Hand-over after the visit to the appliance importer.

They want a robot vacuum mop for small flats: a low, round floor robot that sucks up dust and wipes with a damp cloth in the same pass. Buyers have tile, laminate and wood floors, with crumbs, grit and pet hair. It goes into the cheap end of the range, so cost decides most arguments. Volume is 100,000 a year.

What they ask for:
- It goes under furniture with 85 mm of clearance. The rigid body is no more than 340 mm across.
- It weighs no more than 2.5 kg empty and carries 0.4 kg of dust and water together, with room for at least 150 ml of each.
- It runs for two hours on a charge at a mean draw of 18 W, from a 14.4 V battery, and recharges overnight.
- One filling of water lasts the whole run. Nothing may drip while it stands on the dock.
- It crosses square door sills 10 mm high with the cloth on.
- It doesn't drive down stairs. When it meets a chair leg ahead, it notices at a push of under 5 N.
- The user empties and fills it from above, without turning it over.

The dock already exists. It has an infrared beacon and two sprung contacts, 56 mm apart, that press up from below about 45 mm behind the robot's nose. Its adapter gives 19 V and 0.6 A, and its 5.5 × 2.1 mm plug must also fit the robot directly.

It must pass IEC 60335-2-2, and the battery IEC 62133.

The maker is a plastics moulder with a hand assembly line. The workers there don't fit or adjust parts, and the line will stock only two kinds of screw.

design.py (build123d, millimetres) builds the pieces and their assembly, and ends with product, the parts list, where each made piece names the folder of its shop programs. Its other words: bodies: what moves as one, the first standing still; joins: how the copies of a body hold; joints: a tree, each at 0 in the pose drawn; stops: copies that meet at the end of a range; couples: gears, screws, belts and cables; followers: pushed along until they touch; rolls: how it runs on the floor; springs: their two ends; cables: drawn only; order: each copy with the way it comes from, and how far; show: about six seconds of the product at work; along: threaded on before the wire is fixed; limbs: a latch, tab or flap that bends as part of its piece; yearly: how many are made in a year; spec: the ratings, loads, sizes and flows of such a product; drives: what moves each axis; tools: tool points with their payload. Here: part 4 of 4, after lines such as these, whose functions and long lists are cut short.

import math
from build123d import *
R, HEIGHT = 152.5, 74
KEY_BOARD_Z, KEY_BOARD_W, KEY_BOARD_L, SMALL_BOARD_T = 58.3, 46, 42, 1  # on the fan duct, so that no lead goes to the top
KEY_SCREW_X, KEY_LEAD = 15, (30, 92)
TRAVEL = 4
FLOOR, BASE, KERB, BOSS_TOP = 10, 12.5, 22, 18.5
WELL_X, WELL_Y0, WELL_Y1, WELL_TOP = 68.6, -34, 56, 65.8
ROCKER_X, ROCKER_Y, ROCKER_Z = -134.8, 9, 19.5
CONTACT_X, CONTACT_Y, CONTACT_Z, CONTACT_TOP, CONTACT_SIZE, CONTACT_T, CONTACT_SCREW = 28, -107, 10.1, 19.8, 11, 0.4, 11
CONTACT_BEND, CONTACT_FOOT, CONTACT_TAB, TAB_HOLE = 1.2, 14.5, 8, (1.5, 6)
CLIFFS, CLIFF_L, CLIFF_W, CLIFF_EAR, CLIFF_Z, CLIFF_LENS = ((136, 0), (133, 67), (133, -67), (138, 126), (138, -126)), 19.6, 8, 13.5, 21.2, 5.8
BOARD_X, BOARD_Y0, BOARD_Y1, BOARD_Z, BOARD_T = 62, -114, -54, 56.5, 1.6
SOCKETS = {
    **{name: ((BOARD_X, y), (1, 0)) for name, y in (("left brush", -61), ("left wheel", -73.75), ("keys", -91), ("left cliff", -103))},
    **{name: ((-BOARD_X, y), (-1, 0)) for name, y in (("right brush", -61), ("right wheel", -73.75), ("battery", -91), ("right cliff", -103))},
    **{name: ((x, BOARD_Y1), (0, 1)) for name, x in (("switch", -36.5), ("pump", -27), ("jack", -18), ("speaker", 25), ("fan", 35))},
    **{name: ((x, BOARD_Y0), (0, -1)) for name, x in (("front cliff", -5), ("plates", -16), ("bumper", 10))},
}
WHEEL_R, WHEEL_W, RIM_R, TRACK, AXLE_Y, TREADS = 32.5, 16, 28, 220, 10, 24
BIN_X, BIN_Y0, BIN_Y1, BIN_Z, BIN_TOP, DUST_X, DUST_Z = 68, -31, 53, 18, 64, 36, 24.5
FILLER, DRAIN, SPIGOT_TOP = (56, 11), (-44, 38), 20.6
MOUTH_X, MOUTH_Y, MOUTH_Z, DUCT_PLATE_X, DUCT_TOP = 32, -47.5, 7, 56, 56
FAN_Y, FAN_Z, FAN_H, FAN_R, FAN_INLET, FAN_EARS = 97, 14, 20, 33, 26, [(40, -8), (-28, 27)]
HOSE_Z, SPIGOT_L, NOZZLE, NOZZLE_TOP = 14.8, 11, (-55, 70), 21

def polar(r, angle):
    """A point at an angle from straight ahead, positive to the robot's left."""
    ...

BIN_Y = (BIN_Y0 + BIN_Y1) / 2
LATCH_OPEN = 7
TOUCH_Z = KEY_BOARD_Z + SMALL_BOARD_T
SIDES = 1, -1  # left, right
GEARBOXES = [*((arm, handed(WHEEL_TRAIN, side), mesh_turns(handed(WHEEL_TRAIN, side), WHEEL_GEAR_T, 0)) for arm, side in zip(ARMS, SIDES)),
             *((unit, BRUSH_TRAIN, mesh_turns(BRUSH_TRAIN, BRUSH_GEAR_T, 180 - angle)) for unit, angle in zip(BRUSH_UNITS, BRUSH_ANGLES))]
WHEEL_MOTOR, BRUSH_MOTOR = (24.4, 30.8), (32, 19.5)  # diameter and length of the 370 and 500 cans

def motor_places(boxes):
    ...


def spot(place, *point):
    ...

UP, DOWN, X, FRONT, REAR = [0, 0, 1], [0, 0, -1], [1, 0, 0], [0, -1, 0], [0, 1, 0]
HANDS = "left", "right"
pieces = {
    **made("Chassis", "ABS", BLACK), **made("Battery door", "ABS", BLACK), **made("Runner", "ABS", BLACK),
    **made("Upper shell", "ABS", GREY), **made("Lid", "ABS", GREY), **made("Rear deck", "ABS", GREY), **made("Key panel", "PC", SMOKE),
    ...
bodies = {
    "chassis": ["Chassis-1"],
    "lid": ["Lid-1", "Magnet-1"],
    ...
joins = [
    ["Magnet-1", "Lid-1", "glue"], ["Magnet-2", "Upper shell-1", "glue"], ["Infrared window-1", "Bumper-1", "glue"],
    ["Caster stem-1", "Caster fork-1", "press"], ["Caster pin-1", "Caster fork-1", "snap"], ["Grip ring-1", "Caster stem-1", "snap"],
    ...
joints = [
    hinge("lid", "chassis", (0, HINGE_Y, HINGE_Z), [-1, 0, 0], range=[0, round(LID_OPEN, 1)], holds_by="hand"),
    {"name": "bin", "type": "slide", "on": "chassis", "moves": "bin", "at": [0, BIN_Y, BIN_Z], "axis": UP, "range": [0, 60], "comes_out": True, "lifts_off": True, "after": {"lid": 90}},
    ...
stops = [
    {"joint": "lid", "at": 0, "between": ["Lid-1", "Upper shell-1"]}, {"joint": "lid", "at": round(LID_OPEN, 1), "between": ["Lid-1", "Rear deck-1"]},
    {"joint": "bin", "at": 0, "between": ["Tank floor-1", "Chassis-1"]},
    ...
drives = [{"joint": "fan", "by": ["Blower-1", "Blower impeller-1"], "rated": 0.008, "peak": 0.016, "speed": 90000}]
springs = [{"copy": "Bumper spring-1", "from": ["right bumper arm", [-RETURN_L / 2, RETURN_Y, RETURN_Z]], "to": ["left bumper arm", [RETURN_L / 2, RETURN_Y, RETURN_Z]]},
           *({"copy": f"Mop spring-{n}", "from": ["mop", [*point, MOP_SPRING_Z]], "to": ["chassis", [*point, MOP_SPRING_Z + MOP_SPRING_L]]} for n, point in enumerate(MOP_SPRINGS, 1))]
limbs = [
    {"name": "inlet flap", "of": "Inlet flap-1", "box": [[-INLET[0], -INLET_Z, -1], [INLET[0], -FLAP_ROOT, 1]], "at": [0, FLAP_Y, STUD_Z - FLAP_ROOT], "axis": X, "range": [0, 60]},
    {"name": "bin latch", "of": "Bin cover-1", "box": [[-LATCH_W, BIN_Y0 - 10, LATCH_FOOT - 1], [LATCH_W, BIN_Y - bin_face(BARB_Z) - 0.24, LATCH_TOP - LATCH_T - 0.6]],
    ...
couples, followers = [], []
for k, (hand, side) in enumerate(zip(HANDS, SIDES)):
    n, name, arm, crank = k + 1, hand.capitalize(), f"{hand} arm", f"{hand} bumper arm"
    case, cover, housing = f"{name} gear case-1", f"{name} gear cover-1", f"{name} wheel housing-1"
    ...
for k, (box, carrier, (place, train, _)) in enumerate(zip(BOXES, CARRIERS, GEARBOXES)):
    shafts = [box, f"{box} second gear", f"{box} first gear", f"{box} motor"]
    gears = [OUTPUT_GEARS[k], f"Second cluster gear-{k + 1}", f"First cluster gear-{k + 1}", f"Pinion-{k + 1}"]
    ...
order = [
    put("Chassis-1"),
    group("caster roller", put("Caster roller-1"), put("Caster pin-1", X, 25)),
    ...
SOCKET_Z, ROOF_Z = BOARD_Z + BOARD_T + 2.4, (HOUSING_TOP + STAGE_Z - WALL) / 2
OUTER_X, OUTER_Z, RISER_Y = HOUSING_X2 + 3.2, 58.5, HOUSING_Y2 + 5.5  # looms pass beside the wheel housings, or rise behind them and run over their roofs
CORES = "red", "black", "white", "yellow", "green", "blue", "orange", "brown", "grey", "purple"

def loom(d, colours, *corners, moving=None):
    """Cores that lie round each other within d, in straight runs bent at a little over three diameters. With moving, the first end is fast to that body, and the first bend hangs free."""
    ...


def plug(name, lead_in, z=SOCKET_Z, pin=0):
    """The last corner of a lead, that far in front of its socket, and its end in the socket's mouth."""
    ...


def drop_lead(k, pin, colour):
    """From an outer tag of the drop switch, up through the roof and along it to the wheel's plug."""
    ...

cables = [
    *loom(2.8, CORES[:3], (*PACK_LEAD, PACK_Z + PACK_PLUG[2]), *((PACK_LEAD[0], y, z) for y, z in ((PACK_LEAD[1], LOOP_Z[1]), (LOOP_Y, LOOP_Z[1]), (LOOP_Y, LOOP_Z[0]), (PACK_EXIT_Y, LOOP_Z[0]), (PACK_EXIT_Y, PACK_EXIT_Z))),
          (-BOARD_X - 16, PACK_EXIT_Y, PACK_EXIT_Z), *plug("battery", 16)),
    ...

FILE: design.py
for k, (hand, side) in enumerate(zip(HANDS, SIDES)):
    encoder = spot(motor_places(GEARBOXES)[k], 10.4, 0, -WHEEL_MOTOR[1] - 3.3)
    cliff, rear, tab = polar(*CLIFFS[k + 1]), polar(*CLIFFS[k + 3]), (side * (CONTACT_X - CONTACT_SIZE / 2), CONTACT_Y)
    tags = sorted((spot(motor_places(GEARBOXES)[k + 2], end * (BRUSH_MOTOR[0] / 2 - 5), 0, -BRUSH_MOTOR[1] - 2.2) for end in (1, -1)), key=lambda tag: abs(tag[0]))
    rocker_tag, lane = (ROCKER_X, ROCKER_Y + 3.5 * side), -OUTER_X - 0.3 + 1.1 * side
    cables += [
        *loom(3, CORES[:5], encoder, (*encoder[:2], OUTER_Z), (side * OUTER_X, AXLE_Y + 8, OUTER_Z), (side * OUTER_X, -40, OUTER_Z), *plug(f"{hand} wheel", 50), moving=f"{hand} arm"),
        *loom(2, CORES[:4], (*cliff, CLIFF_Z + 6.8), (*cliff, 54), *plug(f"{hand} cliff", 30, 55)[:1], *plug(f"{hand} cliff", 8)),
        # The rear cliff sensor's lead passes behind the screw tube to the key board
        *loom(2, CORES[:4], (*rear, CLIFF_Z + 6.8), (*rear, 56), (side * 92, 112, 56), (side * KEY_LEAD[0], 106, TOUCH_Z + 1.5), (side * KEY_BOARD_W / 2, 106, TOUCH_Z + 1.5)),
        # Both brush motors stand the same way round, so the feed on the inner tag of each turns them against each other
        *loom(1.2, ["red"], tags[0], *plug(f"{hand} brush", 6, SOCKET_Z + 2, -side)),
        *loom(1.2, ["black"], tags[1], *plug(f"{hand} brush", 22, SOCKET_Z - 1, side)),
        *(core for pin, colour in ((1, "white"), (-1, "black")) for core in drop_lead(k, pin, colour)),
        *loom(1.3, [CORES[1 - k]], (*tab, CONTACT_Z + CONTACT_TAB), (*tab, 29), (side * 19, BOARD_Y0 - 6, 31), (SOCKETS["plates"][0][0] + 2 * side, BOARD_Y0 - 6, 42), *plug("plates", 6, pin=2 * side)),
        *loom(1.6, ["red"], (*rocker_tag, ROCKER_Z + 17.1), (*rocker_tag, 61.5), (lane, -12, 61.5), (lane, BOARD_Y1 + 7 + side, 61.5), (-105, BOARD_Y1 + 7 + side, 62.3), *plug("switch", 7 + side, 62.3, 1.25 * side)),
    ]

product = {
    "name": "Robot vacuum mop",
    "yearly": 100000,
    "pieces": pieces,
    "bodies": bodies,
    "joins": joins,
    "joints": joints,
    "stops": stops,
    "couples": couples,
    "followers": followers,
    "springs": springs,
    "drives": drives,
    "limbs": limbs,
    "tools": [{"on": "Bin body-1", "at": [0, BIN_Y, (BIN_Z + BIN_TOP) / 2], "payload_kg": 0.4}],  # dust and water
    "rolls": {"along": FRONT, "wheels": [["left wheel", "Tyre-1"], ["right wheel", "Tyre-2"], ["caster roller", "Caster roller-1"]]},
    "cables": cables,
    "order": order,
    "show": [
        {"move": {"roll": 300, "left brush": -720, "right brush": 720, "fan": 3600, "inlet flap": 45}, "seconds": 2, "steady": True},
        {"move": {"bumper": TRAVEL}, "seconds": 0.3},
        {"move": {"bumper": 0, "roll": 220, "caster": 180, "left brush": -1080, "right brush": 1080, "fan": 5400}, "seconds": 1.2},
        {"move": {"lid": 90, "inlet flap": 0}, "seconds": 0.8},
        {"move": {"bin handle": 90}, "seconds": 0.4},
        {"move": {"bin": 60}, "seconds": 0.7},
        {"move": {"bin handle": 0, "bin latch": LATCH_OPEN}, "seconds": 0.3},
        {"move": {"bin cover": 80}, "seconds": 0.5},
    ],
    "spec": {
        "size": [2 * R, 2 * R, HEIGHT], "grams": 2090,
        "volts": 14.4, "watts": 18, "run_hours": 2,  # the mean draw, with the fan at its middle setting
        "flows": [
            {"of": "air", "in": [0, (MOUTH_Y + WELL_Y0) / 2, BASE], "out": [FAN_R - 9, FAN_Y + FAN_R - 3, FAN_Z + FAN_H / 2], "open": {"inlet flap": 60}},
            {"of": "water", "in": [*FILLER, BIN_TOP - 10], "out": [*NOZZLE, BASE], "bore": 1},
        ],
    },
}
